**Rechargeable bicycle headlight that doubles as a hand torch**

**Who it is for**
- Commuters who ride unlit paths, lock the bike in the street and take the light with them.
- They move it between bikes and use it in the hand for a puncture or a dark stairwell.

**What it must do**
- At least 600 lm at full power, for at least 1 hour of riding on one charge.
- Charge from any 5 V USB-C supply in 4 hours or less. Show when the battery is low and when it is full.
- Switch on with a gloved finger, at no more than 5 N.
- Have a wrist cord that takes a 100 N pull.

**On the bike**
- Fit straight handlebars of 22.2, 25.4 and 31.8 mm, without tools or loose adapters.
- Aim up and down, and at least 15° to each side, by hand.
- Go on and come off the bike with one hand, at no more than 50 N.
- Stay put and keep its aim through 10 g jolts in any direction, wet or dry.

**Size and mass**
- Hand-held part: no more than 140 mm long and 36 mm across, cord excluded.
- Complete with everything that stays on the bar: no more than 200 g.

**Environment**
- IP44 when closed for riding.
- Left lit in still air at 25 °C, no outside surface above 55 °C.

**Business**
- 30,000 a year.
- Factory cost of €15 or less, packing excluded.
- We are a turned-parts and plastics shop. There is no money for metal casting dies.
- Final assembly is by hand at a bench, so electrical work must be testable before the housing closes.

**Design reasoning**

**What the brief means in numbers**

The hand-held part should come out near 150 g. A 10 g jolt then pulls on it with 0.148 kg × 98 m/s² = 14.5 N. The mount must resist that, yet release below 50 N. The other loads are 100 N on the cord and 5 N on the switch.

**Design decisions**

1. **One cell, lying lengthwise.** A protected 18650 cell is up to 19 mm across and 69 mm long. Two abreast need 38 mm, over the 36 mm limit before any wall. Two in line take 138 of the 140 mm. A second cell also adds 47 g, which breaks the 200 g limit. One cell holds 3.6 V × 2.9 Ah = 10.4 Wh.

2. **A 6 W LED.** It gives 880 lm at 2 A. About 80% passes reflector and cover, which leaves 700 lm. A step-down converter holds the current. It cannot raise the voltage, so the last part of the charge gives less light. I accept that for a simpler circuit.

3. **An aluminium housing that is the heat sink.** About 4 W becomes heat. Head, tube and cap, less what the mount covers, offer some 0.010 m², so in moving air (35 W/m²K) they run 4 / (35 × 0.010) = 11 K over the air. A plastic housing spreads little heat beyond the head's 0.0044 m²: 26 K to the air plus 9 K through a 2 mm wall. The head therefore has a 4.8 mm bulkhead, turned in one piece with it, and the LED's board is screwed to that on thermal paste. Without casting dies, all three housing pieces are turned from 6061-T6.

4. **Board above the cell.** The circuit covers about 1,300 mm². Round boards in the 24 mm bore, with parts on one side, would need three discs with wiring between them. One 14 mm wide strip fits over the cell when the cell sits 2.2 mm below centre. A moulded carrier holds both, with a 1.1 mm roof between them, so this chassis can be tested on the bench.

5. **Charging socket under the tail cap.** A rubber flap would rely on the rider closing it properly. The M27 × 1 cap comes off in under four turns, and once it is home on its shoulder its seal has the full squeeze. The cord's ends sit in a pocket behind the cap's 1.5 mm floor, outside the sealed room.

6. **Seals with fixed squeeze.** Head, cap and cover each close on a 1.5 mm O-ring in a 1.2 mm gap, a squeeze of about 20%. Screwed joints stop on a shoulder, so hand torque does not set the squeeze. The silicone button is sealed at its skirt by a ring pressed inside it. The indicator window is bonded in.

7. **Open clip for the torch.** A rail and latch would need a foot on the round tube, one more piece and a lump in the hand. Instead, two 1.8 mm arms of glass-filled nylon leave a 25.6 mm gap for the 30 mm tube. Each arm opens 2.2 mm as the torch goes past. A soft liner grips below the axis; above it the tube slides on the harder nylon. A rib under each lip stands in a shallow groove round the tube, so that the torch cannot slide. A rib on the cradle's floor would lose its hold, as the liner lifts the tube 1 mm; the lips stay on it. The ribs reach in less far than the lips, so they don't narrow the gap. Snapped in beside the groove, the torch is pushed along until the ribs drop in.

8. **Rubber strap on the bar.** A hinged clamp needs shims for three bar sizes, plus a hinge and a screw. The €15 aim decides for one bought EPDM ring, 5 mm thick and stretched 30, 43 and 71% on the three bars. One end stays captive in the base and the other goes over a front hook. A 90° vee with a rubber pad sits on the bar.

9. **Two friction joints for aim.** The base slips round the bar for height. For sideways aim, the clip turns on an M4 screw. A 1.5 mm rubber washer squeezed to 1.2 mm holds it, and a lock nut keeps the setting. No stop limits the turn.

**Making**

- *Head, tube, cap:* turned and anodised; head and cap are also milled. Threads end in reliefs, and bores have lead-ins for the O-rings. Both tube ends are alike, each with a groove for the cradle's ribs, so there is one program and either end fits.
- *Cradle and base:* moulded in PA6-GF30 with cored pedestals and draft. The TPE liner is moulded onto the cradle.
- *Carrier, retainer, reflector:* moulded in PC-ABS, flame-retardant for the carrier; the reflector is then metallised.
- *Cover, tail insert, window:* moulded in polycarbonate, with slides behind the snap hooks.
- *Button, centring ring, bar pad:* compression moulded.
- *Friction washer and cell pads:* die-cut.
- *Control board:* etched, placed and reflowed.
- *Bought:* cell, wired LED, strap, O-rings, cord, ferrule, tape, screws, nut and nylon washer.

**Assembly**

1. Pad the cell, lay it under the carrier's roof and tape it. Screw on the board, solder the cell's leads and test.
2. Bond the window into the head. Set the retainer in the button and press both in from outside.
3. Pass the LED's plug through the bulkhead and screw down the LED.
4. Slide the chassis in from behind and plug in the LED, in plain view. Test the light before going on.
5. Add centring ring and reflector, then snap in the cover with its O-ring.
6. Put both O-rings on the tube and screw it into the head with removable thread lock, so that the cap gives first.
7. Thread and crimp the cord, snap the insert into the cap and screw the cap on.
8. Fit nut, pad, strap and friction washer to the base, then screw on the lined cradle.

**Check against the brief**

- *600 lm:* 880 × 0.8 = 700 lm; to be tested.
- *1 hour:* estimated 1.3 h; to be tested once the firmware is written, with 600 lm still there at the end of the hour.
- *Charge in 4 h:* 2.9 Ah at 1 A plus the taper, about 3.5 h from a supply of 1 A or more; to be tested, with the charger's settings. Missed on a USB-C port that gives only 0.5 A. There, 4 h bring 10 Wh before losses, under the cell's 10.4 Wh: would the buyer accept 4 h from 1 A upward only?
- *Battery display:* red and green lights under the window; to be tested with the firmware.
- *Switch, 5 N:* estimated 3.5 N; to be tested in a glove, as the stroke ends 0.4 mm below the head's surface. The retainer's margin under a hard 25 N thumb is doubtful and needs its own test.
- *Cord, 100 N:* about 23 MPa in the insert's hooks, well under polycarbonate's yield; hooks and crimp to be tested.
- *Bars:* 22.2 and 25.4 mm met: they touch the pad's flanks 1.9 and 0.8 mm above its lower edges. A 31.8 mm bar bears on the pad's lower edges, not its flanks; to be tested. So is hooking the strap by hand there: a 4.5 mm one would pull 70 N, the 5 mm one pulls 70 × (5/4.5)² = 86 N.
- *Aim range:* met, with no stop inside 15°.
- *On and off below 50 N:* arms 2 mm thick would take about 60 N in and 54 N out when dry as moulded. At 1.8 mm they have (1.8/2)³ = 0.73 of the stiffness: 0.73 × 60 = 44 N in, 39 N out, and 28 N in, 25 N out once the nylon has taken up moisture. To be tested on dry parts, as 6 N is little room for an estimate.
- *10 g, lifting out:* 25 N against 14.5 N; to be tested. A jolt from the side pushes the torch against one arm; whether that arm holds 14.5 N isn't shown and has to be worked out.
- *10 g, along the tube:* the clip alone grips with an estimated 18 N dry, but only 8 N wet against 14.5 N, and a firmer one would no longer snap home. The cradle's two ribs therefore take the load both ways. With the tube lifted 1 mm and each arm sprung 0.6 mm, they stand about 0.45 mm deep in the groove over 3.4 mm each, 2 × 3.4 × 0.45 = 3.1 mm²: 14.5 / 3.1 = 5 MPa, little for the nylon even when wet. To be tested.
- *10 g, holding aim:* up and down, 14.5 N × 47.5 mm = 690 N mm on a 25.4 mm bar, against an estimated 1,230 N mm. The largest bar raises the moment to about 750 N mm but also stretches the strap more; the smallest has the least pull. There a 4.5 mm strap, scaled by pull and radius, would hold only about 650 N mm against 660 from the torch alone. The strap is therefore 5 mm thick: 650 × (5/4.5)² = 800 N mm. That leaves about a sixth for the mount's own mass and a wet bar; if they take more, the pad needs a grippier rubber or the strap more pull. Sideways, the friction washer must hold. Both to be tested, also wet.
- *Length and width:* met, 126.5 mm over the cord outlet and 32.4 mm over the button.
- *200 g:* met by calculation, about 170 g.
- *IP44:* to be tested. With ring and gap at their tolerance limits, the squeeze runs from 9 to 28%.
- *55 °C:* the controller dims to hold 50 °C, so a parked light loses brightness; to be tested.
- *€15 at 30,000 a year:* not costed. Parts prices and machine hours for the three turned pieces are needed before tools are ordered. The strap, the alike tube ends and the single board serve it.
- *Drop:* the carrier's sharp inside corners in 1.1 mm walls need watching in a drop test.

**Open points**

- Charging at 0.5 A: the buyer's answer is needed before cells are ordered.

design.py (build123d, millimetres) builds the pieces and their assembly, and ends with product, the parts list, where each made piece names the folder of its shop programs. Its other words: bodies: what moves as one, the first standing still; joins: how the copies of a body hold; joints: a tree, each at 0 in the pose drawn; holds_by: the pair that keeps a setting, or hand, or load; followers: pushed along until they touch; cables: drawn only; order: each copy with the way it comes from, and how far; show: about six seconds of the product at work; stands: false if it is held, hung or bolted down; mounted: what a wall, door or bench holds; comes_out: pulls right out; prop: only held or worked on; bends: pressed aside as the other moves; in_place: wound, tied or threaded where it sits; limbs: a latch, tab or flap that bends as part of its piece; carries: the load of its use; yearly: how many are made in a year; spec: the ratings, loads, sizes and flows of such a product.

FILE: design.py
"""Rechargeable bicycle headlight in a snap-in cradle. The bar lies along X, the torch shines along +Y."""
from math import acos, atan2, cos, hypot, radians, sin, sqrt, tan

from build123d import *


BAR_D, BAR_L = 25.4, 130  # a straight length of standard 1 inch handlebar
TORCH_Z, SEAM_Y = 46.5, 12  # the torch's middle seam, from the bar's axis
DRAFT, LEAST_DRAFT, PLAY, EDGE = 1, 0.6, 0.2, 0.2
SHUT_OFF = 5  # the lean of faces along which a mould's steel shuts on steel

# Housing
BODY_D, HEAD_D, SWELL_L = 30, 32, 9
CAP_L, TUBE_L, HEAD_L, CAP_ROUND = 20.5, 55.5, 44, 4.5
FLUTES, FLUTE_R, FLUTE_DEPTH, FLUTE_FROM, FLUTE_TO = 20, 3, 0.3, 7.5, 16.5
THREAD_D, PITCH, CORE_D, THREAD_AT = 27, 1, 26, 6  # M27 x 1 at both ends of the tube, home in 3.5 turns
SEAL_D, SEAL_L, SOCKET_L, RELIEF_D, RELIEF_W = 28, 4.4, 11, 27.4, 1.6  # sockets of head and cap
RAMP_H, RAMP_L = 0.5, 1.4  # 20 degree lead-ins, whose mouths are 0.4 wider than their O-rings
SPIGOT_L, LAND_D, LAND_L, NECK_D, LEAD_IN = 10, 27.9, 4.1, 25.6, 0.7  # ends of the tube
RING_ID, RING_CORD, GROOVE_D, GROOVE_AT, GROOVE_W = 25, 1.5, 25.6, 1.3, 2  # O-rings squeezed 20%
TUBE_ID, WAIST_ID, WAIST_RAMP = 24, 26, 1
STOP_D, STOP_W, STOP_FOOT = 28.4, 2.4, 3  # a groove near each end of the tube, and where the cradle's ribs in it begin
HEAD_ID, HEAD_ID_FROM = 23.8, 13  # centres the carrier and leaves wall for the button's seat
SINK_FROM, SINK_TO = 29.2, 34  # the head's bulkhead is the heat sink
KEYWAY_Z, KEYWAY_W, KEYWAY_H, KEYWAY_R = 9.2, 7.5, 4.6, 1.3  # takes the board's nose, indicators and thermistor
PASSAGE_R, PASSAGE_ANGLE, PASSAGE_L, PASSAGE_W = 10.1, 40, 8, 2.6  # passes the LED's plug through the bulkhead
FRONT_ID, GLAND_D, GLAND_L = 26.6, 29.8, 3.1  # lamp chamber
POCKET_D, POCKET_L = 17.5, 8  # holds the cord's ends outside the sealed room
HOOKS, HOOK_W, HOOK_T, BARB, BARB_L, CATCH_W = 4, 6, 1.1, 0.5, 1.5, 2  # snap hooks of cover and insert

# Tail, button and window
INSERT_D, OUTLET_W, OUTLET_H, CORD_D = 20, 10.5, 2.5, 5
INSERT_T, FERRULE_Y, FERRULE_W, FERRULE_L = 1.5, 0.5, 7.5, 7.3
BUTTON_Y, BUTTON_D, BUTTON_PROUD = 21, 13.5, 0.4
SEAT_Z, SEAT_HOLE_D, BEAD_GROOVE_D, BEAD_GROOVE_W = 12.7, 9, 14, 0.8  # the button is pressed in from outside
BEAD_D, BEAD_H, BUTTON_WALL, STEM_D = 13.8, 0.7, 1.2, 3
STROKE = 0.8
RETAINER_D, RETAINER_T = 11.7, 1.3  # squeezes the button's skirt 18% and keeps its bead in the groove
WINDOW_Y, WINDOW_L, WINDOW_W = 31.5, 16, 2.6
WINDOW_FLOOR = 11

# Lamp
COVER_D, COVER_L, COVER_ROUND = 31.5, 4, 2.5
COVER_T, SKIRT_D, SKIRT_L, COVER_RING_ID = 2, 27.4, 3.3, 27
SKIRT_RAMP_H, SKIRT_RAMP_L, SKIRT_RAMP_R = 0.25, 0.7, 1  # a rounded 20 degree lead-in takes the O-ring onto the skirt
STAR_D, STAR_T, STAR_PCD, LED_W, LED_H, DOME_R = 20, 1.6, 19, 5, 0.7, 2.2  # on thermal paste
LED_SCREW_D, SCREW_ANGLES, STAR_NOTCH_W = 2, (0, 180), 2.2
STAR_PAD_R, STAR_PAD_ANGLES = 8.5, (20, 150)
FOCUS, CENTRING_D, CENTRING_LIP_D = 2.4, 13, 10
GATE_FLAT_X = 11.4  # a flat on the reflector's rim keeps the gate's vestige off the cover
CENTRING_T, CENTRING_ROOM = 1.3, 1  # the soft ring holds reflector and cover out against the catches

# Cell, carrier and board, along Y from the middle seam
CELL_D, CELL_L, CELL_Y = 19, 69, -14  # protected 18650 at its largest, over strip and second wrap
FOAM_D, FOAM_T, FOAM_ROOM = 12, 3, 2
TAPE_W, TAPE_T = 12, 0.1  # two bands hold the cell up in the carrier's roof
CARRIER_R, CARRIER_WALL, CROSS_T, RIB_TOP = 11.8, 1.1, 1.2, 3.5
ROOF_W, ROOF_TOP, ROOF_ANGLE = 22.8, 8.4, 55  # the roof lies between cell and board; the LED's leads run along its slope
FIN_X, FIN_R, FIN_T = 9.4, 12.8, 1.8  # two fins, which the tube's end traps
BOARD_T, BOARD_W, NOSE_W = 0.8, 14, 7
BOSSES_Y, BOSS_D, BOARD_SCREW_D, BOARD_SCREW_L, PILOT_D = (-53.5, 25.5), 4.6, 2.2, 6.5, 1.8
LEAD_X, LEAD_D, LEAD_PITCH = 4.4, 1.2, 2.6
PLUG_Y, PLUG_PITCH, PLUG_L = -16, 1.5, 8  # Molex Pico-Lock 1.5 for the LED, in the open behind the head
GAP_Y, GAP_L, GAP_DEPTH = -4, 7, 2  # the LED's leads climb onto the board through this gap in its edge
SWITCH_H, USB_W, USB_H = 2, 9, 3.3  # tactile switch; USB type C receptacle under the tail cap

# Mount, along Z from the bar's axis
BASE_D, BASE_FOOT, BASE_TOP = 28.5, 11.5, 22.3
RIDGES, RIDGE_R, RIM_Z = 40, 0.4, 22
BASE_WALL, HUB_D, NUT_Z, NUT_AF, SWIVEL_HOLE_D = 2, 11, 20.3, 7, 4.3  # pocket for an M4 nut
PAD_T, PAD_W, PAD_FOOT, PAD_ROOT_R, SADDLE_ROOT_R = 1.5, 22, 7.9, 9.5, 12  # a 90 degree vee for bars of 22.2 to 31.8
FLOOR_Z, FLOOR_R = 16.8, 20  # the floor arches over the saddle
CHEEK_W, CHEEK_FOOT = 23.6, 8.8  # the cheeks back the pad's flanks
LUG_W, LUG_Z, LIP_W, LIP_T, LIP_H = 11, 15, 6.5, 2, 3.2  # front hook
BAND_D, BAND_X, BAND_LEAN, BAND_BEND = 4.2, 11.5, 10, 3.5
BAND_SPLAY, BAND_TOE_IN, BIGHT_R = 6, 1.5, 5  # the front strands close in on the hook
TAB_L, TAB_W, TAB_T, TAB_LEAN = 13, 7, 2.2, 28  # the band's pull tab, clear of the head
NOTCH_ANGLE, NOTCH_Z = 46, 17.7
CRADLE_R, CRADLE_IN, CROWN, CROWN_L, BLEND_R = 19, 17.2, 1, 40, 3.5
ARM_TOP, ARM_L, ARM_ROUND = 10, 26.5, 4
NOSE_ANGLE, NOSE_R, FLARE = 30, 1.5, 35  # the nylon lips bear this far above the axis and draw the tube home
LINER_TOP, LINER_INSET = 6, 1
LINER_R, LINER_DROP = 14.3, 0.5  # as moulded: the tube springs each arm by 0.6 and rests 1 higher, under the lips
LINER_RISE = 3  # above the axis the liner lies behind the lips, so that the tube cams on nylon
WELL_D, WELL_Z, ACCESS_D, WASHER_T = 10, 25.7, 11, 0.8  # room for the swivel screw
FRICTION_T, FRICTION_ROOM = 1.5, 1.2  # the rubber washer is squeezed 20%

BAR_Z, HOOK_Z = BAR_D / 2 + BAND_D - PLAY, LUG_Z + BAND_D / 2 - PLAY
TAIL_Y, CARRIER_Y, REFLECTOR_Y = -TUBE_L - CAP_L, -TUBE_L - SPIGOT_L, SINK_TO + STAR_T + CENTRING_ROOM
INSERT_CATCH, COVER_CATCH, SKIRT_KNEE = POCKET_L - CATCH_W + PLAY, SINK_TO + CATCH_W - HEAD_L, SKIRT_RAMP_L - SKIRT_L
CELL_Z, BOARD_Z = ROOF_TOP - CARRIER_WALL - CELL_D / 2, ROOF_TOP + TAPE_T
BOARD_TOP, PEDESTAL_Z = BOARD_Z + BOARD_T, BASE_TOP + PLAY - TORCH_Z
BAY_FROM, BAY_TO = (CELL_Y + side * (CELL_L / 2 + FOAM_ROOM) for side in (-1, 1))
TAPES_Y = (CELL_Y - CELL_L / 4, CELL_Y + CELL_L / 4)
SADDLE_R = BAR_D / 2 - PLAY + PAD_T
PORT = (USB_W + 2 * PLAY, USB_H + 2 * PLAY, 0.6)
CELL_PADS = [(-LEAD_X, BOSSES_Y[0]), (LEAD_X, BOSSES_Y[0]), (-LEAD_X, BOSSES_Y[0] - LEAD_PITCH)]  # plus, minus, thermistor
ABOVE = (Align.CENTER, Align.MIN)


def across(y):
    """The plane square to the torch at y, facing forward, with its own Y upward."""
    return Plane((0, y, 0), (-1, 0, 0), (0, 1, 0))


def on_circle(angles, r=STAR_PCD / 2):
    return [(r * cos(radians(a)), r * sin(radians(a))) for a in angles]


def socket(mouth, way):
    """Half section of a threaded socket from its mouth inward: lead-in, seal bore, pilot, thread, relief."""
    steps = [(SEAL_D + 2 * RAMP_H, 0), (SEAL_D, RAMP_L), (SEAL_D, SEAL_L), (RELIEF_D, SEAL_L), (RELIEF_D, THREAD_AT),
             (THREAD_D, THREAD_AT), (THREAD_D, SOCKET_L - RELIEF_W), (RELIEF_D, SOCKET_L - RELIEF_W), (RELIEF_D, SOCKET_L)]
    return [(d / 2, mouth + way * depth) for d, depth in steps]


def snap_hooks(bore, root, catch):
    """Arms that run along a bore from y = root and catch in its groove at y = catch."""
    r, way = (bore - PLAY) / 2, 1 if catch > root else -1
    tip = catch + way * BARB_L
    with BuildPart() as hooks:
        with BuildSketch():
            Polygon((r - HOOK_T, root), (r, root), (r, catch), (r + BARB, catch), (r + BARB, catch + way * 0.3),
                    (r, tip), (r - HOOK_T + 0.1, tip), align=None)
        revolve(axis=Axis.Y)
        with BuildSketch(across(root)):
            with PolarLocations(r, HOOKS):
                Rectangle(HOOK_W, HOOK_W)
        extrude(amount=tip - root, taper=3, mode=Mode.INTERSECT)
    return hooks.part


def make_head():
    r, catch_r = HEAD_D / 2, FRONT_ID / 2 + BARB
    with BuildPart() as head:
        with BuildSketch():
            with BuildLine():
                wall = Polyline((BODY_D / 2, EDGE), (BODY_D / 2 - EDGE, 0), *socket(0, 1), (CORE_D / 2, SOCKET_L),
                                (CORE_D / 2, HEAD_ID_FROM - 1), (HEAD_ID / 2, HEAD_ID_FROM),
                                (HEAD_ID / 2, SINK_FROM), (0, SINK_FROM), (0, SINK_TO), (catch_r, SINK_TO),
                                (catch_r, SINK_TO + CATCH_W), (FRONT_ID / 2, SINK_TO + CATCH_W),
                                (FRONT_ID / 2, HEAD_L - GLAND_L - RAMP_L),  # a cone clears the cover's skirt
                                (FRONT_ID / 2 + RAMP_H, HEAD_L - GLAND_L), (GLAND_D / 2, HEAD_L - GLAND_L),
                                (GLAND_D / 2, HEAD_L - RAMP_L), (GLAND_D / 2 + RAMP_H, HEAD_L),
                                (r - EDGE, HEAD_L), (r, HEAD_L - EDGE), (r, SWELL_L))
                TangentArc(wall @ 1, wall @ 0, tangent=(0, -1))
            make_face()
        revolve(axis=Axis.Y)
        with Locations((0, BUTTON_Y, r)):
            CounterBoreHole(SEAT_HOLE_D / 2, BUTTON_D / 2, r - SEAT_Z, depth=r)
        with Locations((0, BUTTON_Y, SEAT_Z)):
            Cylinder(BEAD_GROOVE_D / 2, BEAD_GROOVE_W, align=None, mode=Mode.SUBTRACT)
        with BuildSketch(Plane.XY.offset(WINDOW_FLOOR)):
            with Locations((0, WINDOW_Y)):
                SlotOverall(WINDOW_L, WINDOW_W)
        extrude(amount=r, mode=Mode.SUBTRACT)
        with BuildSketch(across(SINK_FROM)):
            with Locations((0, KEYWAY_Z)):
                RectangleRounded(KEYWAY_W, KEYWAY_H, KEYWAY_R)
            with Locations(on_circle(SCREW_ANGLES)):
                Circle(LED_SCREW_D / 2)
            with PolarLocations(PASSAGE_R, 1, 180 - PASSAGE_ANGLE):
                SlotOverall(PASSAGE_L, PASSAGE_W, rotation=90)
        extrude(amount=SINK_TO - SINK_FROM, mode=Mode.SUBTRACT)
    return head.part


def make_tube():
    end = [(BODY_D, -TUBE_L / 2), (BODY_D, -SEAM_Y - STOP_W / 2 - EDGE), (STOP_D, -SEAM_Y - STOP_W / 2),
           (STOP_D, -SEAM_Y + STOP_W / 2), (BODY_D, -SEAM_Y + STOP_W / 2 + EDGE),
           (BODY_D, -EDGE), (BODY_D - 2 * EDGE, 0), (LAND_D, 0), (LAND_D, GROOVE_AT),
           (GROOVE_D, GROOVE_AT), (GROOVE_D, GROOVE_AT + GROOVE_W), (LAND_D, GROOVE_AT + GROOVE_W), (LAND_D, LAND_L),
           (NECK_D, LAND_L), (NECK_D, LAND_L + RELIEF_W), (THREAD_D, LAND_L + RELIEF_W), (THREAD_D, SPIGOT_L - LEAD_IN),
           (THREAD_D - 2 * LEAD_IN, SPIGOT_L), (TUBE_ID, SPIGOT_L), (TUBE_ID, 0),
           (WAIST_ID, -WAIST_RAMP), (WAIST_ID, -TUBE_L / 2)]
    with BuildPart() as tube:
        with BuildSketch():
            Polygon([(d / 2, TUBE_L / 2 + y) for d, y in end], align=None)
        revolve(axis=Axis.Y)
        mirror(about=Plane.XZ)
    return tube.part


def make_tail_cap():
    r, floor, catch_r = BODY_D / 2, CAP_L - SOCKET_L, POCKET_D / 2 + BARB
    with BuildPart() as flute:
        with BuildSketch(Plane.XZ):
            SlotCenterToCenter(FLUTE_TO - FLUTE_FROM, 2 * FLUTE_R, rotation=90)
            split(bisect_by=Plane.YZ)
        revolve()
    with BuildPart() as cap:
        with BuildSketch() as section:
            Polygon((INSERT_D / 2, 0), (r, 0), (r, CAP_L - EDGE), (r - EDGE, CAP_L), *socket(CAP_L, -1), (0, floor),
                    (0, POCKET_L), (catch_r, POCKET_L), (catch_r, POCKET_L - CATCH_W), (POCKET_D / 2, POCKET_L - CATCH_W),
                    (POCKET_D / 2, INSERT_T), (INSERT_D / 2, INSERT_T), align=None)
            fillet(section.vertices().sort_by_distance((r, 0))[0], CAP_ROUND)
        revolve(axis=Axis.Y)
        with Locations(across((FLUTE_FROM + FLUTE_TO) / 2)):
            with PolarLocations(r + FLUTE_R - FLUTE_DEPTH, FLUTES):
                add(flute.part, mode=Mode.SUBTRACT)
    return cap.part


def make_tail_insert():
    with BuildPart() as insert:
        with BuildSketch(across(0)):
            Circle(INSERT_D / 2 - PLAY)
        extrude(amount=INSERT_T)
        with BuildSketch(Plane.XZ):
            SlotCenterToCenter(CORD_D, OUTLET_W, rotation=90)
        extrude(amount=OUTLET_H, taper=20)
        crown, face = insert.faces().filter_by(Axis.Y).sort_by(Axis.Y)[:2]
        fillet(crown.edges() + face.inner_wires()[0].edges(), 1.3)
        with BuildSketch(across(-OUTLET_H)):
            SlotCenterToCenter(CORD_D, CORD_D + PLAY, rotation=90)
        extrude(amount=OUTLET_H + INSERT_T, taper=-DRAFT, mode=Mode.SUBTRACT)
        with BuildSketch(across(FERRULE_Y)):  # seat for the cord's ferrule
            SlotCenterToCenter(CORD_D, FERRULE_W + PLAY, rotation=90)
        extrude(amount=INSERT_T, taper=-DRAFT, mode=Mode.SUBTRACT)
        add(snap_hooks(POCKET_D, INSERT_T, INSERT_CATCH))
    return insert.part


def make_ferrule():
    with BuildPart() as ferrule:
        with BuildSketch(across(0)):
            SlotCenterToCenter(CORD_D, FERRULE_W, rotation=90)
            SlotCenterToCenter(CORD_D, CORD_D, rotation=90, mode=Mode.SUBTRACT)
        extrude(amount=FERRULE_L)
    return ferrule.part


def make_cover():
    r, inside, depth = COVER_D / 2, (FRONT_ID - PLAY) / 2 - HOOK_T, COVER_L - COVER_T
    step_r, step_y = (GLAND_D - PLAY) / 2, GROOVE_W - GLAND_L  # the step pushes the O-ring past the lead-in
    nose, knee = (SKIRT_D / 2 - SKIRT_RAMP_H, -SKIRT_L), (SKIRT_D / 2, SKIRT_KNEE)
    with BuildPart() as cover:
        with BuildSketch() as section:
            Polygon((r, PLAY), (r - 0.2, COVER_L), (0, COVER_L), (0, depth), (inside - 0.05, depth), (inside, -SKIRT_L),
                    nose, knee, (SKIRT_D / 2, step_y), (step_r - 0.05, step_y), (step_r, PLAY), align=None)
            fillet(section.vertices().sort_by_distance((r, COVER_L))[0], COVER_ROUND)
            fillet(section.vertices().sort_by_distance((inside, depth))[0], 0.5)
            fillet(section.vertices().sort_by_distance(nose)[0], EDGE)
            fillet(section.vertices().sort_by_distance(knee)[0], SKIRT_RAMP_R)
        revolve(axis=Axis.Y)
        add(snap_hooks(FRONT_ID, -SKIRT_L, COVER_CATCH))
    return cover.part


def make_reflector():
    """A paraboloid with its focus on the LED."""
    length = HEAD_L + COVER_L - COVER_T - REFLECTOR_Y
    apex = LED_H - CENTRING_ROOM - FOCUS
    neck, mouth = (2 * sqrt(FOCUS * (y - apex)) for y in (0, length))
    corner = ((neck + mouth) / 2, apex + neck * mouth / (4 * FOCUS))
    with BuildPart() as reflector:
        with BuildSketch() as section:
            with BuildLine():
                face = Bezier((neck, 0), corner, (mouth, length))
                back = Bezier((neck + 1.5, 0), (corner[0] + 1.4, corner[1]), (mouth + 1.3, length))
                Line(face @ 0, back @ 0)
                Line(face @ 1, back @ 1)
            make_face()
            fillet(section.vertices().sort_by(Axis.X)[-1], 0.4)
        revolve(axis=Axis.Y)
        split(bisect_by=Plane.YZ.offset(GATE_FLAT_X), keep=Keep.BOTTOM)
    return reflector.part


def make_centring_ring():
    with BuildPart() as ring:
        with BuildSketch(across(0)):
            Circle(CENTRING_D / 2)
            Rectangle(LED_W + PLAY, LED_W + PLAY, mode=Mode.SUBTRACT)
        extrude(amount=CENTRING_T)
        with BuildSketch(across(CENTRING_T)):  # lip inside the reflector's neck
            Circle(CENTRING_LIP_D / 2)
            Circle(CENTRING_LIP_D / 2 - 0.8, mode=Mode.SUBTRACT)
        extrude(amount=0.4)
    return ring.part


def make_led():
    with BuildPart() as led:
        with Locations((0, STAR_T + LED_H)):
            Sphere(DOME_R)
        with BuildSketch(across(0)):
            Circle(STAR_D / 2)
            with PolarLocations(STAR_PCD / 2 + 1, 6):
                SlotCenterToCenter(2, STAR_NOTCH_W, mode=Mode.SUBTRACT)
        extrude(amount=STAR_T)
        with BuildSketch(across(STAR_T)):
            Rectangle(LED_W, LED_W)
        extrude(amount=LED_H)
    return led.part


def make_button():
    """A cup whose crown follows the head; the bead at its foot is ramped for the way in."""
    top, tip = HEAD_D / 2 + BUTTON_PROUD, BOARD_TOP + SWITCH_H + PLAY
    r, bead_top = (BUTTON_D - PLAY) / 2, SEAT_Z + BEAD_H
    with BuildPart() as hollow:
        Cylinder(BUTTON_D / 2 - BUTTON_WALL, top, align=None)
        Cylinder(top - BUTTON_WALL, BUTTON_D, rotation=(90, 0, 0), mode=Mode.INTERSECT)
    with BuildPart() as button:
        with BuildSketch(Plane.XZ):
            Polygon((0, SEAT_Z), (r - 0.15, SEAT_Z), (BEAD_D / 2, bead_top), (r, bead_top), (r, HEAD_D), (0, HEAD_D), align=None)
        revolve()
        Cylinder(top, HEAD_D, rotation=(90, 0, 0), mode=Mode.INTERSECT)
        add(hollow.part, mode=Mode.SUBTRACT)
        with BuildSketch(Plane.XY.offset(tip)):
            Circle(STEM_D / 2)
        extrude(amount=top - BUTTON_WALL / 2 - tip, taper=-3)
    return button.part


def make_retainer():
    """A ring that is set into the button's skirt on the bench, and stands on the seat in the head."""
    with BuildPart() as retainer:
        add(make_disc(RETAINER_D, RETAINER_T, SEAT_HOLE_D))
        fillet(retainer.edges().filter_by(GeomType.CIRCLE).group_by(SortBy.RADIUS)[-1], EDGE)
    return retainer.part


def make_window():
    with BuildPart() as window:
        with BuildSketch(Plane.XY.offset(WINDOW_FLOOR)):
            SlotOverall(WINDOW_L - PLAY, WINDOW_W - PLAY)
        extrude(amount=HEAD_D / 2, taper=DRAFT)
        Cylinder(HEAD_D / 2, WINDOW_L, rotation=(90, 0, 0), mode=Mode.INTERSECT)
    return window.part


def roof(inset, mode=Mode.ADD):
    """The section of the carrier over the cell."""
    return Trapezoid(ROOF_W - 2 * inset / sin(radians(ROOF_ANGLE)), ROOF_TOP - inset, ROOF_ANGLE, align=ABOVE, mode=mode)


def lead_notches():
    """The room for the cell's leads, through the carrier's roof and the rear wall of its bay."""
    with BuildPart() as notches:
        with BuildSketch(Plane.XY.offset(RIB_TOP)):
            with Locations((0, BAY_FROM)):
                Rectangle(BODY_D, 2 * FOAM_ROOM)
                Rectangle(2 * (LEAD_X - LEAD_D), 2 * FOAM_ROOM, mode=Mode.SUBTRACT)
        extrude(amount=CARRIER_R, taper=-SHUT_OFF)
    return notches.part

def make_carrier():
    """A trough at each end, open upward, and between them a roof that takes the cell from below."""
    r, inner, height, length = CARRIER_R, CARRIER_R - CARRIER_WALL, 2 * CARRIER_R + 1, SINK_FROM - CARRIER_Y
    with BuildPart() as troughs:
        with BuildSketch(Plane.YZ):
            for rear, front in ((CARRIER_Y + CROSS_T, BAY_FROM - CROSS_T), (BAY_TO + CROSS_T, SINK_TO)):
                with Locations(((rear + front) / 2, 0)):
                    Trapezoid(front - rear + 0.25, height, 90 - LEAST_DRAFT, rotation=180)
        extrude(amount=BODY_D, both=True)
        with BuildSketch(Plane.XZ):
            Circle(inner)
            Rectangle(BODY_D, BODY_D, align=ABOVE)
        extrude(amount=-CARRIER_Y, both=True, mode=Mode.INTERSECT)
    with BuildPart() as bay:
        with BuildSketch(across(CELL_Y)):
            roof(CARRIER_WALL)
            Rectangle(BODY_D, BODY_D, rotation=180, align=ABOVE)
        extrude(amount=CELL_L, both=True)
        with BuildSketch(Plane.YZ):
            with Locations((CELL_Y, 0)):
                Trapezoid(BAY_TO - BAY_FROM + 0.25, height, 90 - LEAST_DRAFT)
        extrude(amount=BODY_D, both=True, mode=Mode.INTERSECT)
    with BuildPart() as carrier:
        with BuildSketch(across(CARRIER_Y)):
            Circle(r)
        extrude(amount=length)
        with BuildSketch(across(CARRIER_Y + 2 * CROSS_T)):
            Rectangle(BODY_D, BODY_D, align=ABOVE)
            roof(0, Mode.SUBTRACT)
        extrude(amount=length, mode=Mode.SUBTRACT)
        with BuildSketch():  # fins
            with Locations((0, SPIGOT_L + PLAY)):
                Rectangle(BODY_D, FIN_T, align=ABOVE)
                Rectangle(2 * FIN_X, FIN_T, align=ABOVE, mode=Mode.SUBTRACT)
        extrude(amount=r, taper=LEAST_DRAFT)
        Cylinder(FIN_R, 2 * length, rotation=(90, 0, 0), mode=Mode.INTERSECT)
        add([troughs.part, bay.part, lead_notches()], mode=Mode.SUBTRACT)
        with BuildSketch(Plane.XY.offset(-inner)):  # ribs back the bosses against the cell in a fall
            for rear, front in ((CARRIER_Y + CROSS_T / 2, BOSSES_Y[0]), (BOSSES_Y[1], SINK_FROM)):
                with Locations((0, rear)):
                    Rectangle(CROSS_T, front - rear, align=ABOVE)
        extrude(amount=inner + RIB_TOP, taper=LEAST_DRAFT)
        for y in BOSSES_Y:
            with Locations((0, y, -inner)):
                Cone(BOSS_D / 2 + 0.3, BOSS_D / 2, BOARD_Z + inner, align=None)
            with Locations((0, y, -FIN_R)):
                Cone(1.6, 1.2, FIN_R, align=None, mode=Mode.SUBTRACT)
            with Locations((0, y, BOARD_Z)):
                Hole(PILOT_D / 2, BOARD_SCREW_L)
        with BuildSketch(across(CARRIER_Y)):
            with Locations((0, BOARD_Z - USB_H / 2)):
                RectangleRounded(*PORT)
        extrude(amount=2 * CROSS_T, mode=Mode.SUBTRACT)
    return carrier.part


def make_cell_tape():
    """The band as it lies: over the roof, and taut from the roof's rims round the cell."""
    r, rim = CELL_D / 2, ROOF_W / 2
    touch = atan2(-CELL_Z, rim) - acos(r / hypot(rim, CELL_Z))
    x, z = r * cos(touch), CELL_Z + r * sin(touch)
    with BuildPart() as tape:
        with BuildSketch(Plane.XZ) as section:
            roof(0)
            with BuildLine():
                ThreePointArc((x, z), (0, CELL_Z - r), (-x, z))
                Polyline((-x, z), (-rim, 0), (rim, 0), (x, z))
            make_face()
            wrapped = section.face()
            offset(amount=TAPE_T)
            add(wrapped, mode=Mode.SUBTRACT)
        extrude(amount=TAPE_W / 2, both=True)
    return tape.part


def make_board():
    lengths = [(BOARD_W, CARRIER_Y + CROSS_T + PLAY, SINK_FROM - PLAY), (NOSE_W, BUTTON_Y, SINK_TO - 0.5)]
    with BuildPart() as board:
        with BuildSketch() as outline:
            for width, rear, front in lengths:
                with Locations((0, rear)):
                    Rectangle(width, front - rear, align=ABOVE)
            with Locations((BOARD_W / 2, GAP_Y)):
                Rectangle(2 * GAP_DEPTH, GAP_L, mode=Mode.SUBTRACT)
            fillet(outline.vertices(), 0.5)
            with Locations([(0, y) for y in BOSSES_Y]):
                Circle(BOARD_SCREW_D / 2 + PLAY, mode=Mode.SUBTRACT)
        extrude(amount=BOARD_T)
    return board.part


def arm_outline(inset):
    """The cradle seen from the side."""
    root, tip, foot = BASE_D / 2 + PLAY - inset, ARM_L / 2 - inset, BASE_TOP - TORCH_Z
    with BuildSketch(Plane.YZ) as outline:
        Polygon((-root, foot), (root, foot), (tip, ARM_TOP - 0.2), (0, ARM_TOP), (-tip, ARM_TOP - 0.2), align=None)
        fillet(outline.vertices().group_by(Axis.Y)[1], ARM_ROUND - inset)
    return outline.sketch


def waisted(r, top=BODY_D):
    """A bore along Y up to the height top, with draft toward both ends."""
    with BuildPart() as bore:
        Cone(r, r + BODY_D * tan(radians(LEAST_DRAFT)), BODY_D, rotation=(-90, 0, 0), align=None)
        split(bisect_by=Plane((0, 0, top), z_dir=(0, 0.02, -1)))
        mirror(about=Plane.XZ)
    return bore.part


def mouth():
    """The room between the lips: each has a round nose, under a flare that leads the tube in."""
    (x, z), = on_circle([NOSE_ANGLE], BODY_D / 2 + NOSE_R)
    tip, rise = x - NOSE_R / cos(radians(FLARE)), 2 * NOSE_R
    wide = tip + rise * tan(radians(FLARE))
    with BuildPart() as room:
        with BuildSketch(Plane.XZ) as section:
            Polygon((0, z - rise), (wide, z - rise), (tip, z), (wide, z + rise), (0, z + rise), align=None)
            fillet(section.vertices().sort_by_distance((tip, z))[0], NOSE_R)
            mirror(about=Plane.YZ)
        extrude(amount=BASE_D, both=True, taper=-DRAFT)
    return room.part


def cradle_form():
    """The cradle before its pedestal is cored out."""
    with BuildPart() as form:
        with BuildSketch(Plane.ZY):
            with BuildLine():
                crown = ThreePointArc((CRADLE_R - CROWN, -CROWN_L / 2), (CRADLE_R, 0), (CRADLE_R - CROWN, CROWN_L / 2))
                Polyline(crown @ 1, (0, CROWN_L / 2), (0, -CROWN_L / 2), crown @ 0)
            make_face()
        revolve(axis=Axis.Y)
        with BuildSketch(Plane.XY.rotated((0, 0, 90))):
            Circle(BASE_D / 2)
        extrude(amount=PEDESTAL_Z)
        fillet(form.edges(Select.NEW), BLEND_R)
        extrude(arm_outline(0), BASE_D, both=True, mode=Mode.INTERSECT)
        arms = form.faces().filter_by(GeomType.REVOLUTION)
        fillet(arms.edges().filter_by_position(Axis.Z, ARM_TOP / 2, ARM_TOP), 0.7)
        add(waisted(CRADLE_IN, LINER_TOP), mode=Mode.SUBTRACT)
        add(mouth(), mode=Mode.SUBTRACT)
    return form.part


def stop_ribs():
    """One under each lip, where the mould's cores meet: they follow the lips and so stay in the tube's groove."""
    with BuildPart() as rib:
        with BuildSketch(Plane.XZ):
            Circle(CRADLE_IN + EDGE)
            with Locations((0, STOP_FOOT)):
                Rectangle(2 * CRADLE_R, LINER_TOP + EDGE - STOP_FOOT, align=ABOVE, mode=Mode.INTERSECT)
        extrude(amount=STOP_W / 2 - PLAY, both=True)
        add(waisted(STOP_D / 2 + PLAY), mode=Mode.SUBTRACT)
    return rib.part


def make_cradle():
    foot = Plane.XY.offset(BASE_TOP - TORCH_Z)
    with BuildPart() as core:
        with BuildSketch(foot):
            Circle(BASE_D / 2 - BASE_WALL)
        extrude(amount=CRADLE_IN, taper=DRAFT)
        with BuildSketch(foot.offset(FRICTION_ROOM)):
            Circle(WELL_D / 2 + BASE_WALL)
        extrude(amount=CRADLE_IN, taper=-DRAFT, mode=Mode.SUBTRACT)
        Cylinder(CRADLE_R, BASE_D, rotation=(90, 0, 0), mode=Mode.SUBTRACT)
        fillet(core.edges().filter_by_position(Axis.Z, -CRADLE_R - PLAY, 0), 0.5)
    with BuildPart() as cradle:
        add(cradle_form())
        add(stop_ribs())
        add(core.part, mode=Mode.SUBTRACT)
        with BuildSketch(Plane.XY.offset(WELL_Z - TORCH_Z)):
            Circle(WELL_D / 2)
        extrude(amount=CRADLE_IN, taper=-DRAFT, mode=Mode.SUBTRACT)
        Hole(SWIVEL_HOLE_D / 2)
    return cradle.part


def make_liner():
    with BuildPart() as liner:
        add(waisted(CRADLE_IN, LINER_TOP))
        with Locations((0, 0, -LINER_DROP)):
            add(waisted(LINER_R), mode=Mode.SUBTRACT)
        with Locations((0, 0, LINER_RISE)):
            add(waisted(BODY_D / 2), mode=Mode.SUBTRACT)
        extrude(arm_outline(LINER_INSET), BASE_D, both=True, mode=Mode.INTERSECT)
        add(stop_ribs(), mode=Mode.SUBTRACT)
        Hole(ACCESS_D / 2)
    return liner.part


def vee(r, root_r):
    """The room under a 90 degree vee along the bar, whose flanks lie r from its axis."""
    with BuildPart() as room:
        with BuildSketch(Plane.YZ) as section:
            Rectangle(2 * r, 2 * r, rotation=45)
            fillet(section.vertices().sort_by(Axis.Y)[-1], root_r)
        extrude(amount=BASE_D, both=True)
    return room.part


def make_base():
    r, height = BASE_D / 2, BASE_TOP - BASE_FOOT
    with BuildPart() as core:
        with BuildSketch(Plane.XY.offset(BASE_TOP + PLAY)):
            Circle(r - BASE_WALL)
            Circle(HUB_D / 2, mode=Mode.SUBTRACT)
        extrude(amount=-height, taper=DRAFT)
        with Locations((0, 0, FLOOR_Z - FLOOR_R)):
            Cylinder(FLOOR_R, BASE_D, rotation=(0, 90, 0), mode=Mode.SUBTRACT)
        fillet(core.edges().filter_by_position(Axis.Z, 0, NOTCH_Z), 0.8)
    with BuildPart() as base:
        with BuildSketch(Plane.XZ):
            Polygon((0, BASE_FOOT), (r + 0.12, BASE_FOOT), (r, RIM_Z - EDGE), (r - EDGE, RIM_Z), (HUB_D / 2 + 1, RIM_Z),
                    (HUB_D / 2 + 1, BASE_TOP), (0, BASE_TOP), align=None)
        revolve()
        with Locations((0, 0, RIM_Z)):  # ridges under the cradle's rim keep it from rocking
            with PolarLocations(r - BASE_WALL / 2 - 2 * EDGE, RIDGES):
                Cylinder(RIDGE_R, BASE_WALL, rotation=(0, 90, 0))
        with BuildSketch(Plane.XY.offset(BASE_FOOT)):
            Circle(r - 0.5)
            Rectangle(BASE_D, CHEEK_W, mode=Mode.INTERSECT)
        extrude(amount=CHEEK_FOOT - BASE_FOOT, taper=DRAFT)
        for y, length, width, top in ((r - 1.5, BAND_D + 2, LUG_W, LUG_Z), (r + BAND_D + PLAY, LIP_T, LIP_W, LUG_Z + LIP_H)):
            with BuildSketch(Plane.XY.offset(BASE_FOOT)):  # the hook's lug, then its lip
                with Locations((0, y)):
                    Rectangle(width, length, align=ABOVE)
            extrude(amount=top - BASE_FOOT, taper=DRAFT)
            fillet(base.edges().filter_by(Axis.Y).filter_by_position(Axis.Z, top - 0.1, top + 0.1), 2.8)
        add([core.part, vee(SADDLE_R, SADDLE_ROOT_R)], mode=Mode.SUBTRACT)
        with BuildSketch(Plane.XY.offset(NOTCH_Z)):
            with PolarLocations(r, 2, 270 - NOTCH_ANGLE, 2 * NOTCH_ANGLE, endpoint=True):
                Rectangle(4 * BASE_WALL, BAND_D + 2 * PLAY)
        extrude(amount=height, taper=-DRAFT, mode=Mode.SUBTRACT)
        sills = base.edges().filter_by(GeomType.CIRCLE).filter_by_position(Axis.Z, NOTCH_Z - 0.1, NOTCH_Z + 0.1)
        fillet(sills.sort_by(SortBy.RADIUS)[-2:], 1.5)  # the band bends over these
        with BuildSketch(Plane.XY.offset(NUT_Z)):
            RegularPolygon((NUT_AF + PLAY / 2) / 2, 6, major_radius=False)
        extrude(amount=-height, taper=-LEAST_DRAFT, mode=Mode.SUBTRACT)
        Hole(SWIVEL_HOLE_D / 2)
    return base.part


def make_bar_pad():
    with BuildPart() as pad:
        with BuildSketch(Plane.XY.offset(PAD_FOOT)):
            Circle(BASE_D / 2 - 0.6)
            Rectangle(BASE_D, PAD_W, mode=Mode.INTERSECT)
        extrude(amount=BASE_TOP)
        add(vee(SADDLE_R, SADDLE_ROOT_R), mode=Mode.INTERSECT)
        add(vee(SADDLE_R - PAD_T, PAD_ROOT_R), mode=Mode.SUBTRACT)
        Hole(NUT_AF / 2)  # clears the swivel screw's tip
    return pad.part


def make_band():
    """The ring as it lies stretched: through the base's notches, under the bar and over the hook."""
    r, lean, splay = (BAR_D + BAND_D) / 2 - PLAY, radians(BAND_LEAN), radians(BAND_SPLAY)
    rear_y, rear_z = -(HUB_D + BAND_D) / 2 - PLAY, BASE_TOP - BAND_D / 2 - PLAY
    with BuildPart() as band:
        with BuildLine() as path:
            rear = FilletPolyline((0, rear_y, rear_z), (-rear_y * tan(radians(NOTCH_ANGLE)), rear_y, rear_z),
                                  (BAND_X, rear_z * tan(lean) - r / cos(lean), rear_z),
                                  (BAND_X, -r * cos(lean), r * sin(lean)), radius=BAND_BEND)
            under = TangentArc(rear @ 1, (BAND_X, 0, -r), tangent=rear % 1)
            front = TangentArc(under @ 1, (BAND_X - BAND_TOE_IN, r * cos(splay), -r * sin(splay)), tangent=under % 1)
            hook = front @ 1 + front % 1 * (HOOK_Z + r * sin(splay)) / (front % 1).Z
            FilletPolyline(front @ 1, hook, (0, hook.Y, hook.Z), radius=BIGHT_R)
        with BuildSketch(Plane.YZ):
            with Locations((rear_y, rear_z)):
                Circle(BAND_D / 2)
        sweep(path=path.wire())
        mirror(about=Plane.YZ)
        with BuildSketch(Plane.YZ):  # pull tab, with a bead to grip
            with Locations(Location((hook.Y, hook.Z), -TAB_LEAN)):
                Rectangle(TAB_T, TAB_L, align=ABOVE)
                with Locations((0, TAB_L - 0.5)):
                    Circle(BAND_D / 2)
        extrude(amount=TAB_W / 2, both=True)
    return band.part


def make_disc(d, thickness, bore=0):
    with BuildPart() as disc:
        Cylinder(d / 2, thickness, align=None)
        if bore:
            Hole(bore / 2)
    return disc.part


def make_cell_pad():
    return make_disc(FOAM_D, FOAM_T)


def make_friction_washer():
    return make_disc(HUB_D, FRICTION_T, SWIVEL_HOLE_D)


def make_o_ring(bore):
    with BuildPart() as ring:
        Torus((bore + RING_CORD) / 2, RING_CORD / 2)
    return ring.part


def make_screw(d, length, head_d, head_h):
    with BuildPart() as screw:
        Cylinder(head_d / 2, head_h, align=None)
        fillet(screw.edges().sort_by(Axis.Z)[-1], head_h / 2)
        with Locations((0, 0, -length / 2)):
            Cylinder(d / 2, length)
        with BuildSketch(Plane.XY.offset(head_h)):
            Rectangle(d, d / 4)
            Rectangle(d / 4, d)
        extrude(amount=-head_h / 2, mode=Mode.SUBTRACT)
    return screw.part


def make_lock_nut():
    with BuildPart() as nut:
        with BuildSketch():
            RegularPolygon(NUT_AF / 2, 6, major_radius=False)
        extrude(amount=3.2)
        Cylinder(3.3, 5, align=None)
        Hole(2)
    return nut.part


if __name__ == "__main__":
    mount, torch, forward = Pos(0, 0, BAR_Z), Pos(0, SEAM_Y, BAR_Z + TORCH_Z), Rot(-90, 0, 0)
    ring_y = GROOVE_AT + GROOVE_W / 2
    body_ring, cell_pad, cell_tape = make_o_ring(RING_ID), make_cell_pad(), make_cell_tape()
    led_screw, board_screw = make_screw(LED_SCREW_D, 6, 4, 1.6), make_screw(BOARD_SCREW_D, BOARD_SCREW_L, 4.2, 1.8)
    assembly = Compound(children=[
        mount * Pos(-BAR_L / 2, 0) * Rot(0, 90, 0) * make_disc(BAR_D, BAR_L, BAR_D - 4),  # Handlebar-1
        mount * make_base(),  # Base-1
        mount * make_bar_pad(),  # Bar pad-1
        mount * make_band(),  # Band-1
        mount * Pos(Z=NUT_Z) * Rot(180, 0, 0) * make_lock_nut(),  # Lock nut-1
        mount * Pos(Z=BASE_TOP + (FRICTION_ROOM - FRICTION_T) / 2) * make_friction_washer(),  # Friction washer-1
        mount * Pos(Z=TORCH_Z) * make_cradle(),  # Cradle-1
        mount * Pos(Z=TORCH_Z) * make_liner(),  # Liner-1
        mount * Pos(Z=WELL_Z) * make_disc(9, WASHER_T, SWIVEL_HOLE_D),  # Nylon washer-1
        mount * Pos(Z=WELL_Z + WASHER_T) * make_screw(4, 12, 8, 3.1),  # Swivel screw-1
        torch * make_head(),  # Head-1
        torch * Pos(Y=-TUBE_L / 2) * make_tube(),  # Tube-1
        torch * Pos(Y=TAIL_Y) * make_tail_cap(),  # Tail cap-1
        torch * Pos(Y=TAIL_Y) * make_tail_insert(),  # Tail insert-1
        torch * Pos(Y=TAIL_Y + FERRULE_Y) * make_ferrule(),  # Cord ferrule-1
        *[torch * Pos(Y=y) * forward * body_ring for y in (ring_y, -TUBE_L - ring_y)],  # Body O-ring
        torch * Pos(Y=BUTTON_Y) * make_button(),  # Button-1
        torch * Pos(0, BUTTON_Y, SEAT_Z) * make_retainer(),  # Retainer-1
        torch * Pos(Y=WINDOW_Y) * make_window(),  # Indicator window-1
        torch * make_carrier(),  # Carrier-1
        torch * Pos(0, CELL_Y - CELL_L / 2, CELL_Z) * forward * make_disc(CELL_D, CELL_L),  # Cell-1
        *[torch * Pos(0, y, CELL_Z) * forward * cell_pad for y in (BAY_FROM, BAY_TO - FOAM_T)],  # Cell pad
        *[torch * Pos(Y=y) * cell_tape for y in TAPES_Y],  # Cell tape
        torch * Pos(Z=BOARD_Z) * make_board(),  # Control board-1
        *[torch * Pos(0, y, BOARD_TOP) * board_screw for y in BOSSES_Y],  # Board screw
        torch * Pos(Y=SINK_TO) * make_led(),  # LED-1
        *[torch * Pos(x, SINK_TO + STAR_T, z) * forward * led_screw for x, z in on_circle(SCREW_ANGLES)],  # Star screw
        torch * Pos(Y=SINK_TO + STAR_T) * make_centring_ring(),  # Centring ring-1
        torch * Pos(Y=REFLECTOR_Y) * make_reflector(),  # Reflector-1
        torch * Pos(Y=HEAD_L - GLAND_L + GROOVE_W / 2) * forward * make_o_ring(COVER_RING_ID),  # Cover O-ring-1
        torch * Pos(Y=HEAD_L) * make_cover(),  # Front cover-1
    ])


def on_torch(x, y, z):
    return [x, SEAM_Y + y, BAR_Z + TORCH_Z + z]


def cable(d, finish, body, *points):
    return {"d": d, "finish": finish, "through": [[body, on_torch(*at), list(way)] for at, way in points]}


def made(folder, material, finish):
    return {"folder": folder, "material": material, "finish": finish}


def put(way, travel, *copies):
    return {"put": list(copies), "from": way, "travel": travel}


def thread(male, start, end):
    return {"male": male, "d": THREAD_D, "pitch": PITCH, "from": [0, start, 0], "to": [0, end, 0]}


UP, DOWN, FRONT, REAR = [0, 0, 1], [0, 0, -1], [0, 1, 0], [0, -1, 0]
BLACK = "#2b3238 anodised"
ARM_ROOT_X, ARM_ROOT_Z = 13.5, -11.5  # where the cradle's arms leave the pedestal
ARMS = {"right arm": 1, "left arm": -1}
LANYARD_PATH = [((0, POCKET_L - 1, CORD_D / 2), REAR), ((0, -OUTLET_H, CORD_D / 2), REAR), ((1, -28, -7), (0, -5, -3)),
                ((0, -61, -38), (0, -2, -3)), ((-7, -72, -56), (-1, 0, 0)), ((-14, -63, -39), (0, 2, 3)),
                ((-8, -42, -16), (1, 5, 3)), ((0, -OUTLET_H, -CORD_D / 2), FRONT), ((0, POCKET_L - 1, -CORD_D / 2), FRONT)]
lanyard = cable(CORD_D, "#f07a1e fabric", "cap", *[((x, TAIL_Y + y, z), way) for (x, y, z), way in LANYARD_PATH])
cell_leads = [cable(LEAD_D, f"{colour} plastic", "torch", ((x, BAY_FROM + FOAM_ROOM, z), REAR), ((x, BAY_FROM - CROSS_T, z), REAR),
                    ((x, y, BOARD_Z), UP))
              for (x, y), z, colour in zip(CELL_PADS, (5.5, 5, 4.2), ("red", "black", "white"))]
LANES = on_circle((PASSAGE_ANGLE - 3.3, PASSAGE_ANGLE + 3.3), (STAR_D + LEAD_D) / 2 + 0.1)
STAR_TOP, LEAD_Z = SINK_TO + STAR_T + LEAD_D / 2, BOARD_TOP + LEAD_D / 2
led_leads = [cable(LEAD_D, f"{colour} plastic", "torch", ((pad[0], STAR_TOP, pad[1]), (1, 0, 2)), ((x, SINK_TO, z), REAR),
                   ((x, GAP_Y + GAP_L / 2, z), REAR), ((BOARD_W / 2 - GAP_DEPTH, GAP_Y - side, LEAD_Z), (-2, -1, 1)),
                   ((side * PLUG_PITCH / 2, PLUG_Y + PLUG_L / 2, LEAD_Z), REAR))
             for (x, z), pad, side, colour in zip(LANES, on_circle(STAR_PAD_ANGLES, STAR_PAD_R), (1, -1), ("red", "black"))]

product = {
    "name": "Rechargeable bicycle headlight with handlebar cradle",
    "yearly": 30000,

    "pieces": {
        "Head": made("head", "aluminium 6061-T6", BLACK) | {"threads": [thread(False, THREAD_AT, SOCKET_L - RELIEF_W)]},
        "Tube": made("tube", "aluminium 6061-T6", BLACK) | {"threads": [
            thread(True, way * (TUBE_L / 2 + LAND_L + RELIEF_W), way * (TUBE_L / 2 + SPIGOT_L)) for way in (1, -1)]},
        "Tail cap": made("tail_cap", "aluminium 6061-T6", BLACK) | {"threads": [
            thread(False, CAP_L - THREAD_AT, CAP_L - SOCKET_L + RELIEF_W)]},
        "Tail insert": made("tail_insert", "PC", "#26282b plastic"),
        "Button": made("button", "silicone", "#ff7f35 plastic"),  # 60 Shore A: 3.5 N at the finger
        "Retainer": made("retainer", "PC-ABS", "black plastic"),
        "Indicator window": made("window", "PC", "#46729c plastic"),
        "Front cover": made("cover", "PC", "clear"),

        "Reflector": made("reflector", "PC-ABS", "chrome"),
        "Centring ring": made("centring_ring", "silicone", "white plastic"),  # 40 Shore A
        "Carrier": made("carrier", "PC-ABS V0", "black plastic"),
        "Control board": made("board", "FR4", "green plastic"),
        "Cell pad": made("cell_pad", "foam", "dark grey foam"),
        "Cradle": made("cradle", "PA6-GF30", "#30353c plastic"),  # moist: in at 28 N, out at 25 N, 0.45 of yield
        "Liner": made("liner", "TPE", "#f0661e plastic"),  # a grade that bonds to nylon
        "Base": made("base", "PA6-GF30", "#24272b plastic"),
        "Bar pad": made("bar_pad", "rubber EPDM", "black rubber"),
        "Friction washer": made("friction_washer", "rubber EPDM", "black rubber"),
        # The band stretches 30, 43 and 71% on bars of 22.2, 25.4 and 31.8; it is drawn as stretched
        "Band": {"bought": "EPDM lamp mounting ring 40 x 5 with pull tab, 65 Shore A, stretched 43%",
                 "material": "rubber EPDM", "finish": "black rubber"},
        # Reflector and cover pass about 80% of the LED's light, which leaves 700 lm
        "LED": {"bought": "white LED 3.0 V 2 A 6 W 880 lm on 20 mm metal-core star, with 24 AWG leads and Pico-Lock plug",
                "material": "aluminium 5052-H32", "finish": "white paint", "grams": 1.5},
        "Cell": {"bought": "18650 lithium-ion cell 3.6 V 2900 mAh with protection circuit, 100k thermistor and leads",
                 "finish": "blue plastic", "grams": 47},
        "Cell tape": {"bought": "polyimide adhesive tape 12 wide, two turns", "finish": "#b5651d plastic", "grams": 0.1},
        "Cord ferrule": {"bought": "oval crimp ferrule for 5 mm cord", "material": "aluminium 3003-H14", "finish": "aluminium"},
        "Body O-ring": {"bought": f"ORING {RING_ID}x{RING_CORD}"},
        "Cover O-ring": {"bought": f"ORING {COVER_RING_ID}x{RING_CORD}"},
        "Star screw": {"bought": "ISO7045 M2x6"},  # with a locking patch
        "Board screw": {"bought": f"TAPPING {BOARD_SCREW_D}x{BOARD_SCREW_L}"},
        "Swivel screw": {"bought": "ISO7045 M4x12", "finish": "stainless steel"},
        "Lock nut": {"bought": "ISO10511 M4", "finish": "stainless steel"},
        "Nylon washer": {"bought": "NYLON M4"},
        "Handlebar": {"bought": "bicycle handlebar 25.4", "material": "aluminium 6061-T6", "finish": "chrome", "prop": True},
    },
    "bodies": {
        "bar": ["Handlebar-1"],
        "base": ["Base-1", "Bar pad-1", "Band-1", "Lock nut-1", "Friction washer-1", "Nylon washer-1", "Swivel screw-1"],
        "cradle": ["Cradle-1", "Liner-1"],
        "torch": ["Head-1", "Tube-1", "Body O-ring-1", "Body O-ring-2", "Retainer-1", "Indicator window-1", "Carrier-1",
                  "Cell-1", "Cell pad-1", "Cell pad-2", "Cell tape-1", "Cell tape-2", "Control board-1", "Board screw-1",
                  "Board screw-2", "LED-1", "Star screw-1", "Star screw-2", "Centring ring-1", "Reflector-1",
                  "Cover O-ring-1", "Front cover-1"],
        "button": ["Button-1"],
        "cap": ["Tail cap-1", "Tail insert-1", "Cord ferrule-1"],
    },
    "joins": [["Bar pad-1", "Base-1", "glue"], ["Liner-1", "Cradle-1", "overmould"], ["Indicator window-1", "Head-1", "glue"],
              ["Front cover-1", "Head-1", "snap"], ["Tail insert-1", "Tail cap-1", "snap"],
              ["Tube-1", "Head-1", "glue"],  # screwed, with a removable thread lock so that the cap gives first
              ["Cell pad-1", "Cell-1", "glue"], ["Cell pad-2", "Cell-1", "glue"],
              *[[f"Cell tape-{n}", copy, "glue"] for n in (1, 2) for copy in ("Cell-1", "Carrier-1")]],
    "joints": [
        {"name": "tilt", "type": "hinge", "on": "bar", "moves": "base", "at": [0, 0, BAR_Z], "axis": [1, 0, 0],
         "holds_by": ["Bar pad-1", "Handlebar-1"]},  # the band presses the pad on, and grips too
        {"name": "swivel", "type": "hinge", "on": "base", "moves": "cradle", "at": [0, 0, BAR_Z + BASE_TOP], "axis": UP,
         "holds_by": ["Friction washer-1", "Cradle-1"]},
        # An open clip, not a guide: a hand can also tip the torch out, or roll it against the liner's grip
        {"name": "unclip", "type": "slide", "on": "cradle", "moves": "torch", "at": on_torch(0, -SEAM_Y, 0), "axis": UP,
         "range": [0, 30], "comes_out": True, "holds_by": ["Liner-1", "Tube-1"]},
        # Only crown and stem move, and the crown springs back; skirt and bead stay clamped
        {"name": "press", "type": "slide", "on": "torch", "moves": "button", "at": on_torch(0, BUTTON_Y, HEAD_D / 2),
         "axis": DOWN, "range": [0, STROKE]},
        # The thread lets go after 3.5 turns and the cap is then drawn off
        {"name": "unscrew", "type": "screw", "on": "torch", "moves": "cap", "at": on_torch(0, -TUBE_L, 0), "axis": REAR,
         "pitch": PITCH, "range": [0, 360 * SPIGOT_L / PITCH], "comes_out": True, "holds_by": ["Body O-ring-2", "Tail cap-1"]},
    ],
    # Each arm bends along its whole arc and takes the liner with it
    "limbs": [{"name": name, "of": "Cradle-1", "at": on_torch(side * ARM_ROOT_X, -SEAM_Y, ARM_ROOT_Z), "axis": [0, side, 0],
               "box": [[min(0, side * BODY_D), -BASE_D, ARM_ROOT_Z], [max(0, side * BODY_D), BASE_D, CRADLE_R]], "range": [0, 7]}
              for name, side in ARMS.items()],
    "followers": [{"joint": name, "between": [name, "Tube-1"], "toward": -1} for name in ARMS],
    "bends": [["Liner-1", "Tube-1"], ["Button-1", "Head-1"]],
    "cables": [lanyard, *cell_leads, *led_leads],
    "order": [
        {"group": "padded cell", "steps": [{"put": ["Cell-1"]}, put(REAR, 10, "Cell pad-1"), put(FRONT, 10, "Cell pad-2")]},
        {"group": "chassis", "steps": [
            {"put": ["Carrier-1"]}, put(DOWN, 30, "@padded cell"), {"put": ["Cell tape-1", "Cell tape-2"], "in_place": "wound"},
            {"put": ["Control board-1"], "path": [[0, 1.5, 0], [0, 0, 20]]}, put(UP, 15, "Board screw-1", "Board screw-2")]},
        {"group": "sealed tube", "steps": [{"put": ["Tube-1"]}, put(FRONT, 15, "Body O-ring-1"), put(REAR, 15, "Body O-ring-2")]},
        {"group": "sealed cover", "steps": [{"put": ["Front cover-1"]}, put(REAR, 15, "Cover O-ring-1")]},
        # The cord is threaded through the insert and crimped first, and the two go in together
        {"group": "tail", "steps": [{"put": ["Tail cap-1"]}, put(REAR, 15, "Cord ferrule-1"), put(REAR, 15, "Tail insert-1")]},
        {"group": "button", "steps": [{"put": ["Button-1"]}, put(DOWN, 10, "Retainer-1")]},
        {"group": "lamp", "steps": [
            {"put": ["Head-1"]}, put(UP, 10, "Indicator window-1"), put(UP, 10, "@button"),
            put(FRONT, 20, "LED-1"), put(FRONT, 20, "Star screw-1", "Star screw-2"),  # its plug goes through the bulkhead first
            put(REAR, 40, "@chassis"),  # it slides in beside the LED's leads, which are then plugged in behind the head
            put(FRONT, 20, "Centring ring-1"), put(FRONT, 20, "Reflector-1"), put(FRONT, 20, "@sealed cover"),
            put(REAR, 85, "@sealed tube"), put(REAR, 20, "@tail")]},  # both are screwed home
        {"group": "clip", "steps": [{"put": ["Cradle-1"]}, {"put": ["Liner-1"], "in_place": "poured"}]},  # injected on
        {"group": "mount", "steps": [
            {"put": ["Base-1"]}, put(DOWN, 15, "Lock nut-1"), put(DOWN, 10, "Bar pad-1"),
            {"put": ["Band-1"], "in_place": "wound"},  # laid slack into the notches
            put(UP, 10, "Friction washer-1"), put(UP, 20, "@clip"), put(UP, 40, "Nylon washer-1"), put(UP, 45, "Swivel screw-1")]},
        {"put": ["Handlebar-1"]},
        put([1, 0, 0], 90, "@mount"),  # the rider sets it on from above and hooks the band under the bar
        put(UP, 35, "@lamp"),
    ],
    "show": [{"move": {"press": STROKE}, "seconds": 0.4}, {"move": {"press": 0}, "seconds": 0.2},
             {"light": True, "seconds": 0.6},
             {"move": {"swivel": 20, "tilt": -8}, "seconds": 1}, {"move": {"swivel": -20}, "seconds": 1},
             {"move": {"swivel": 0, "tilt": 0}, "seconds": 0.8}, {"move": {"unclip": 30}, "seconds": 1.2},
             {"move": {"unclip": 0}, "seconds": 1}],
    "stands": False,
    "mounted": ["Handlebar-1"],
    "carries": [{"on": ["Tube-1"], "newtons": 15}],  # the torch in a jolt of 10 g
    "spec": {"volts": 3.6, "watts": 6, "ip": 44, "run_hours": 1.3, "size": [None, 125, None], "grams": 170,
             "work": [{"drive": "press", "by": "finger", "out": "press", "travel": STROKE, "newtons": 2}],
             "loads": [{"on": "Tail insert-1", "newtons": 100, "way": REAR},  # a hand's pull on the lanyard
                       {"on": "Base-1", "newtons": 86, "way": DOWN,  # the band on a 31.8 bar
                        "at": [0, (BASE_D + BAND_D) / 2, BAR_Z + LUG_Z]}]},
}
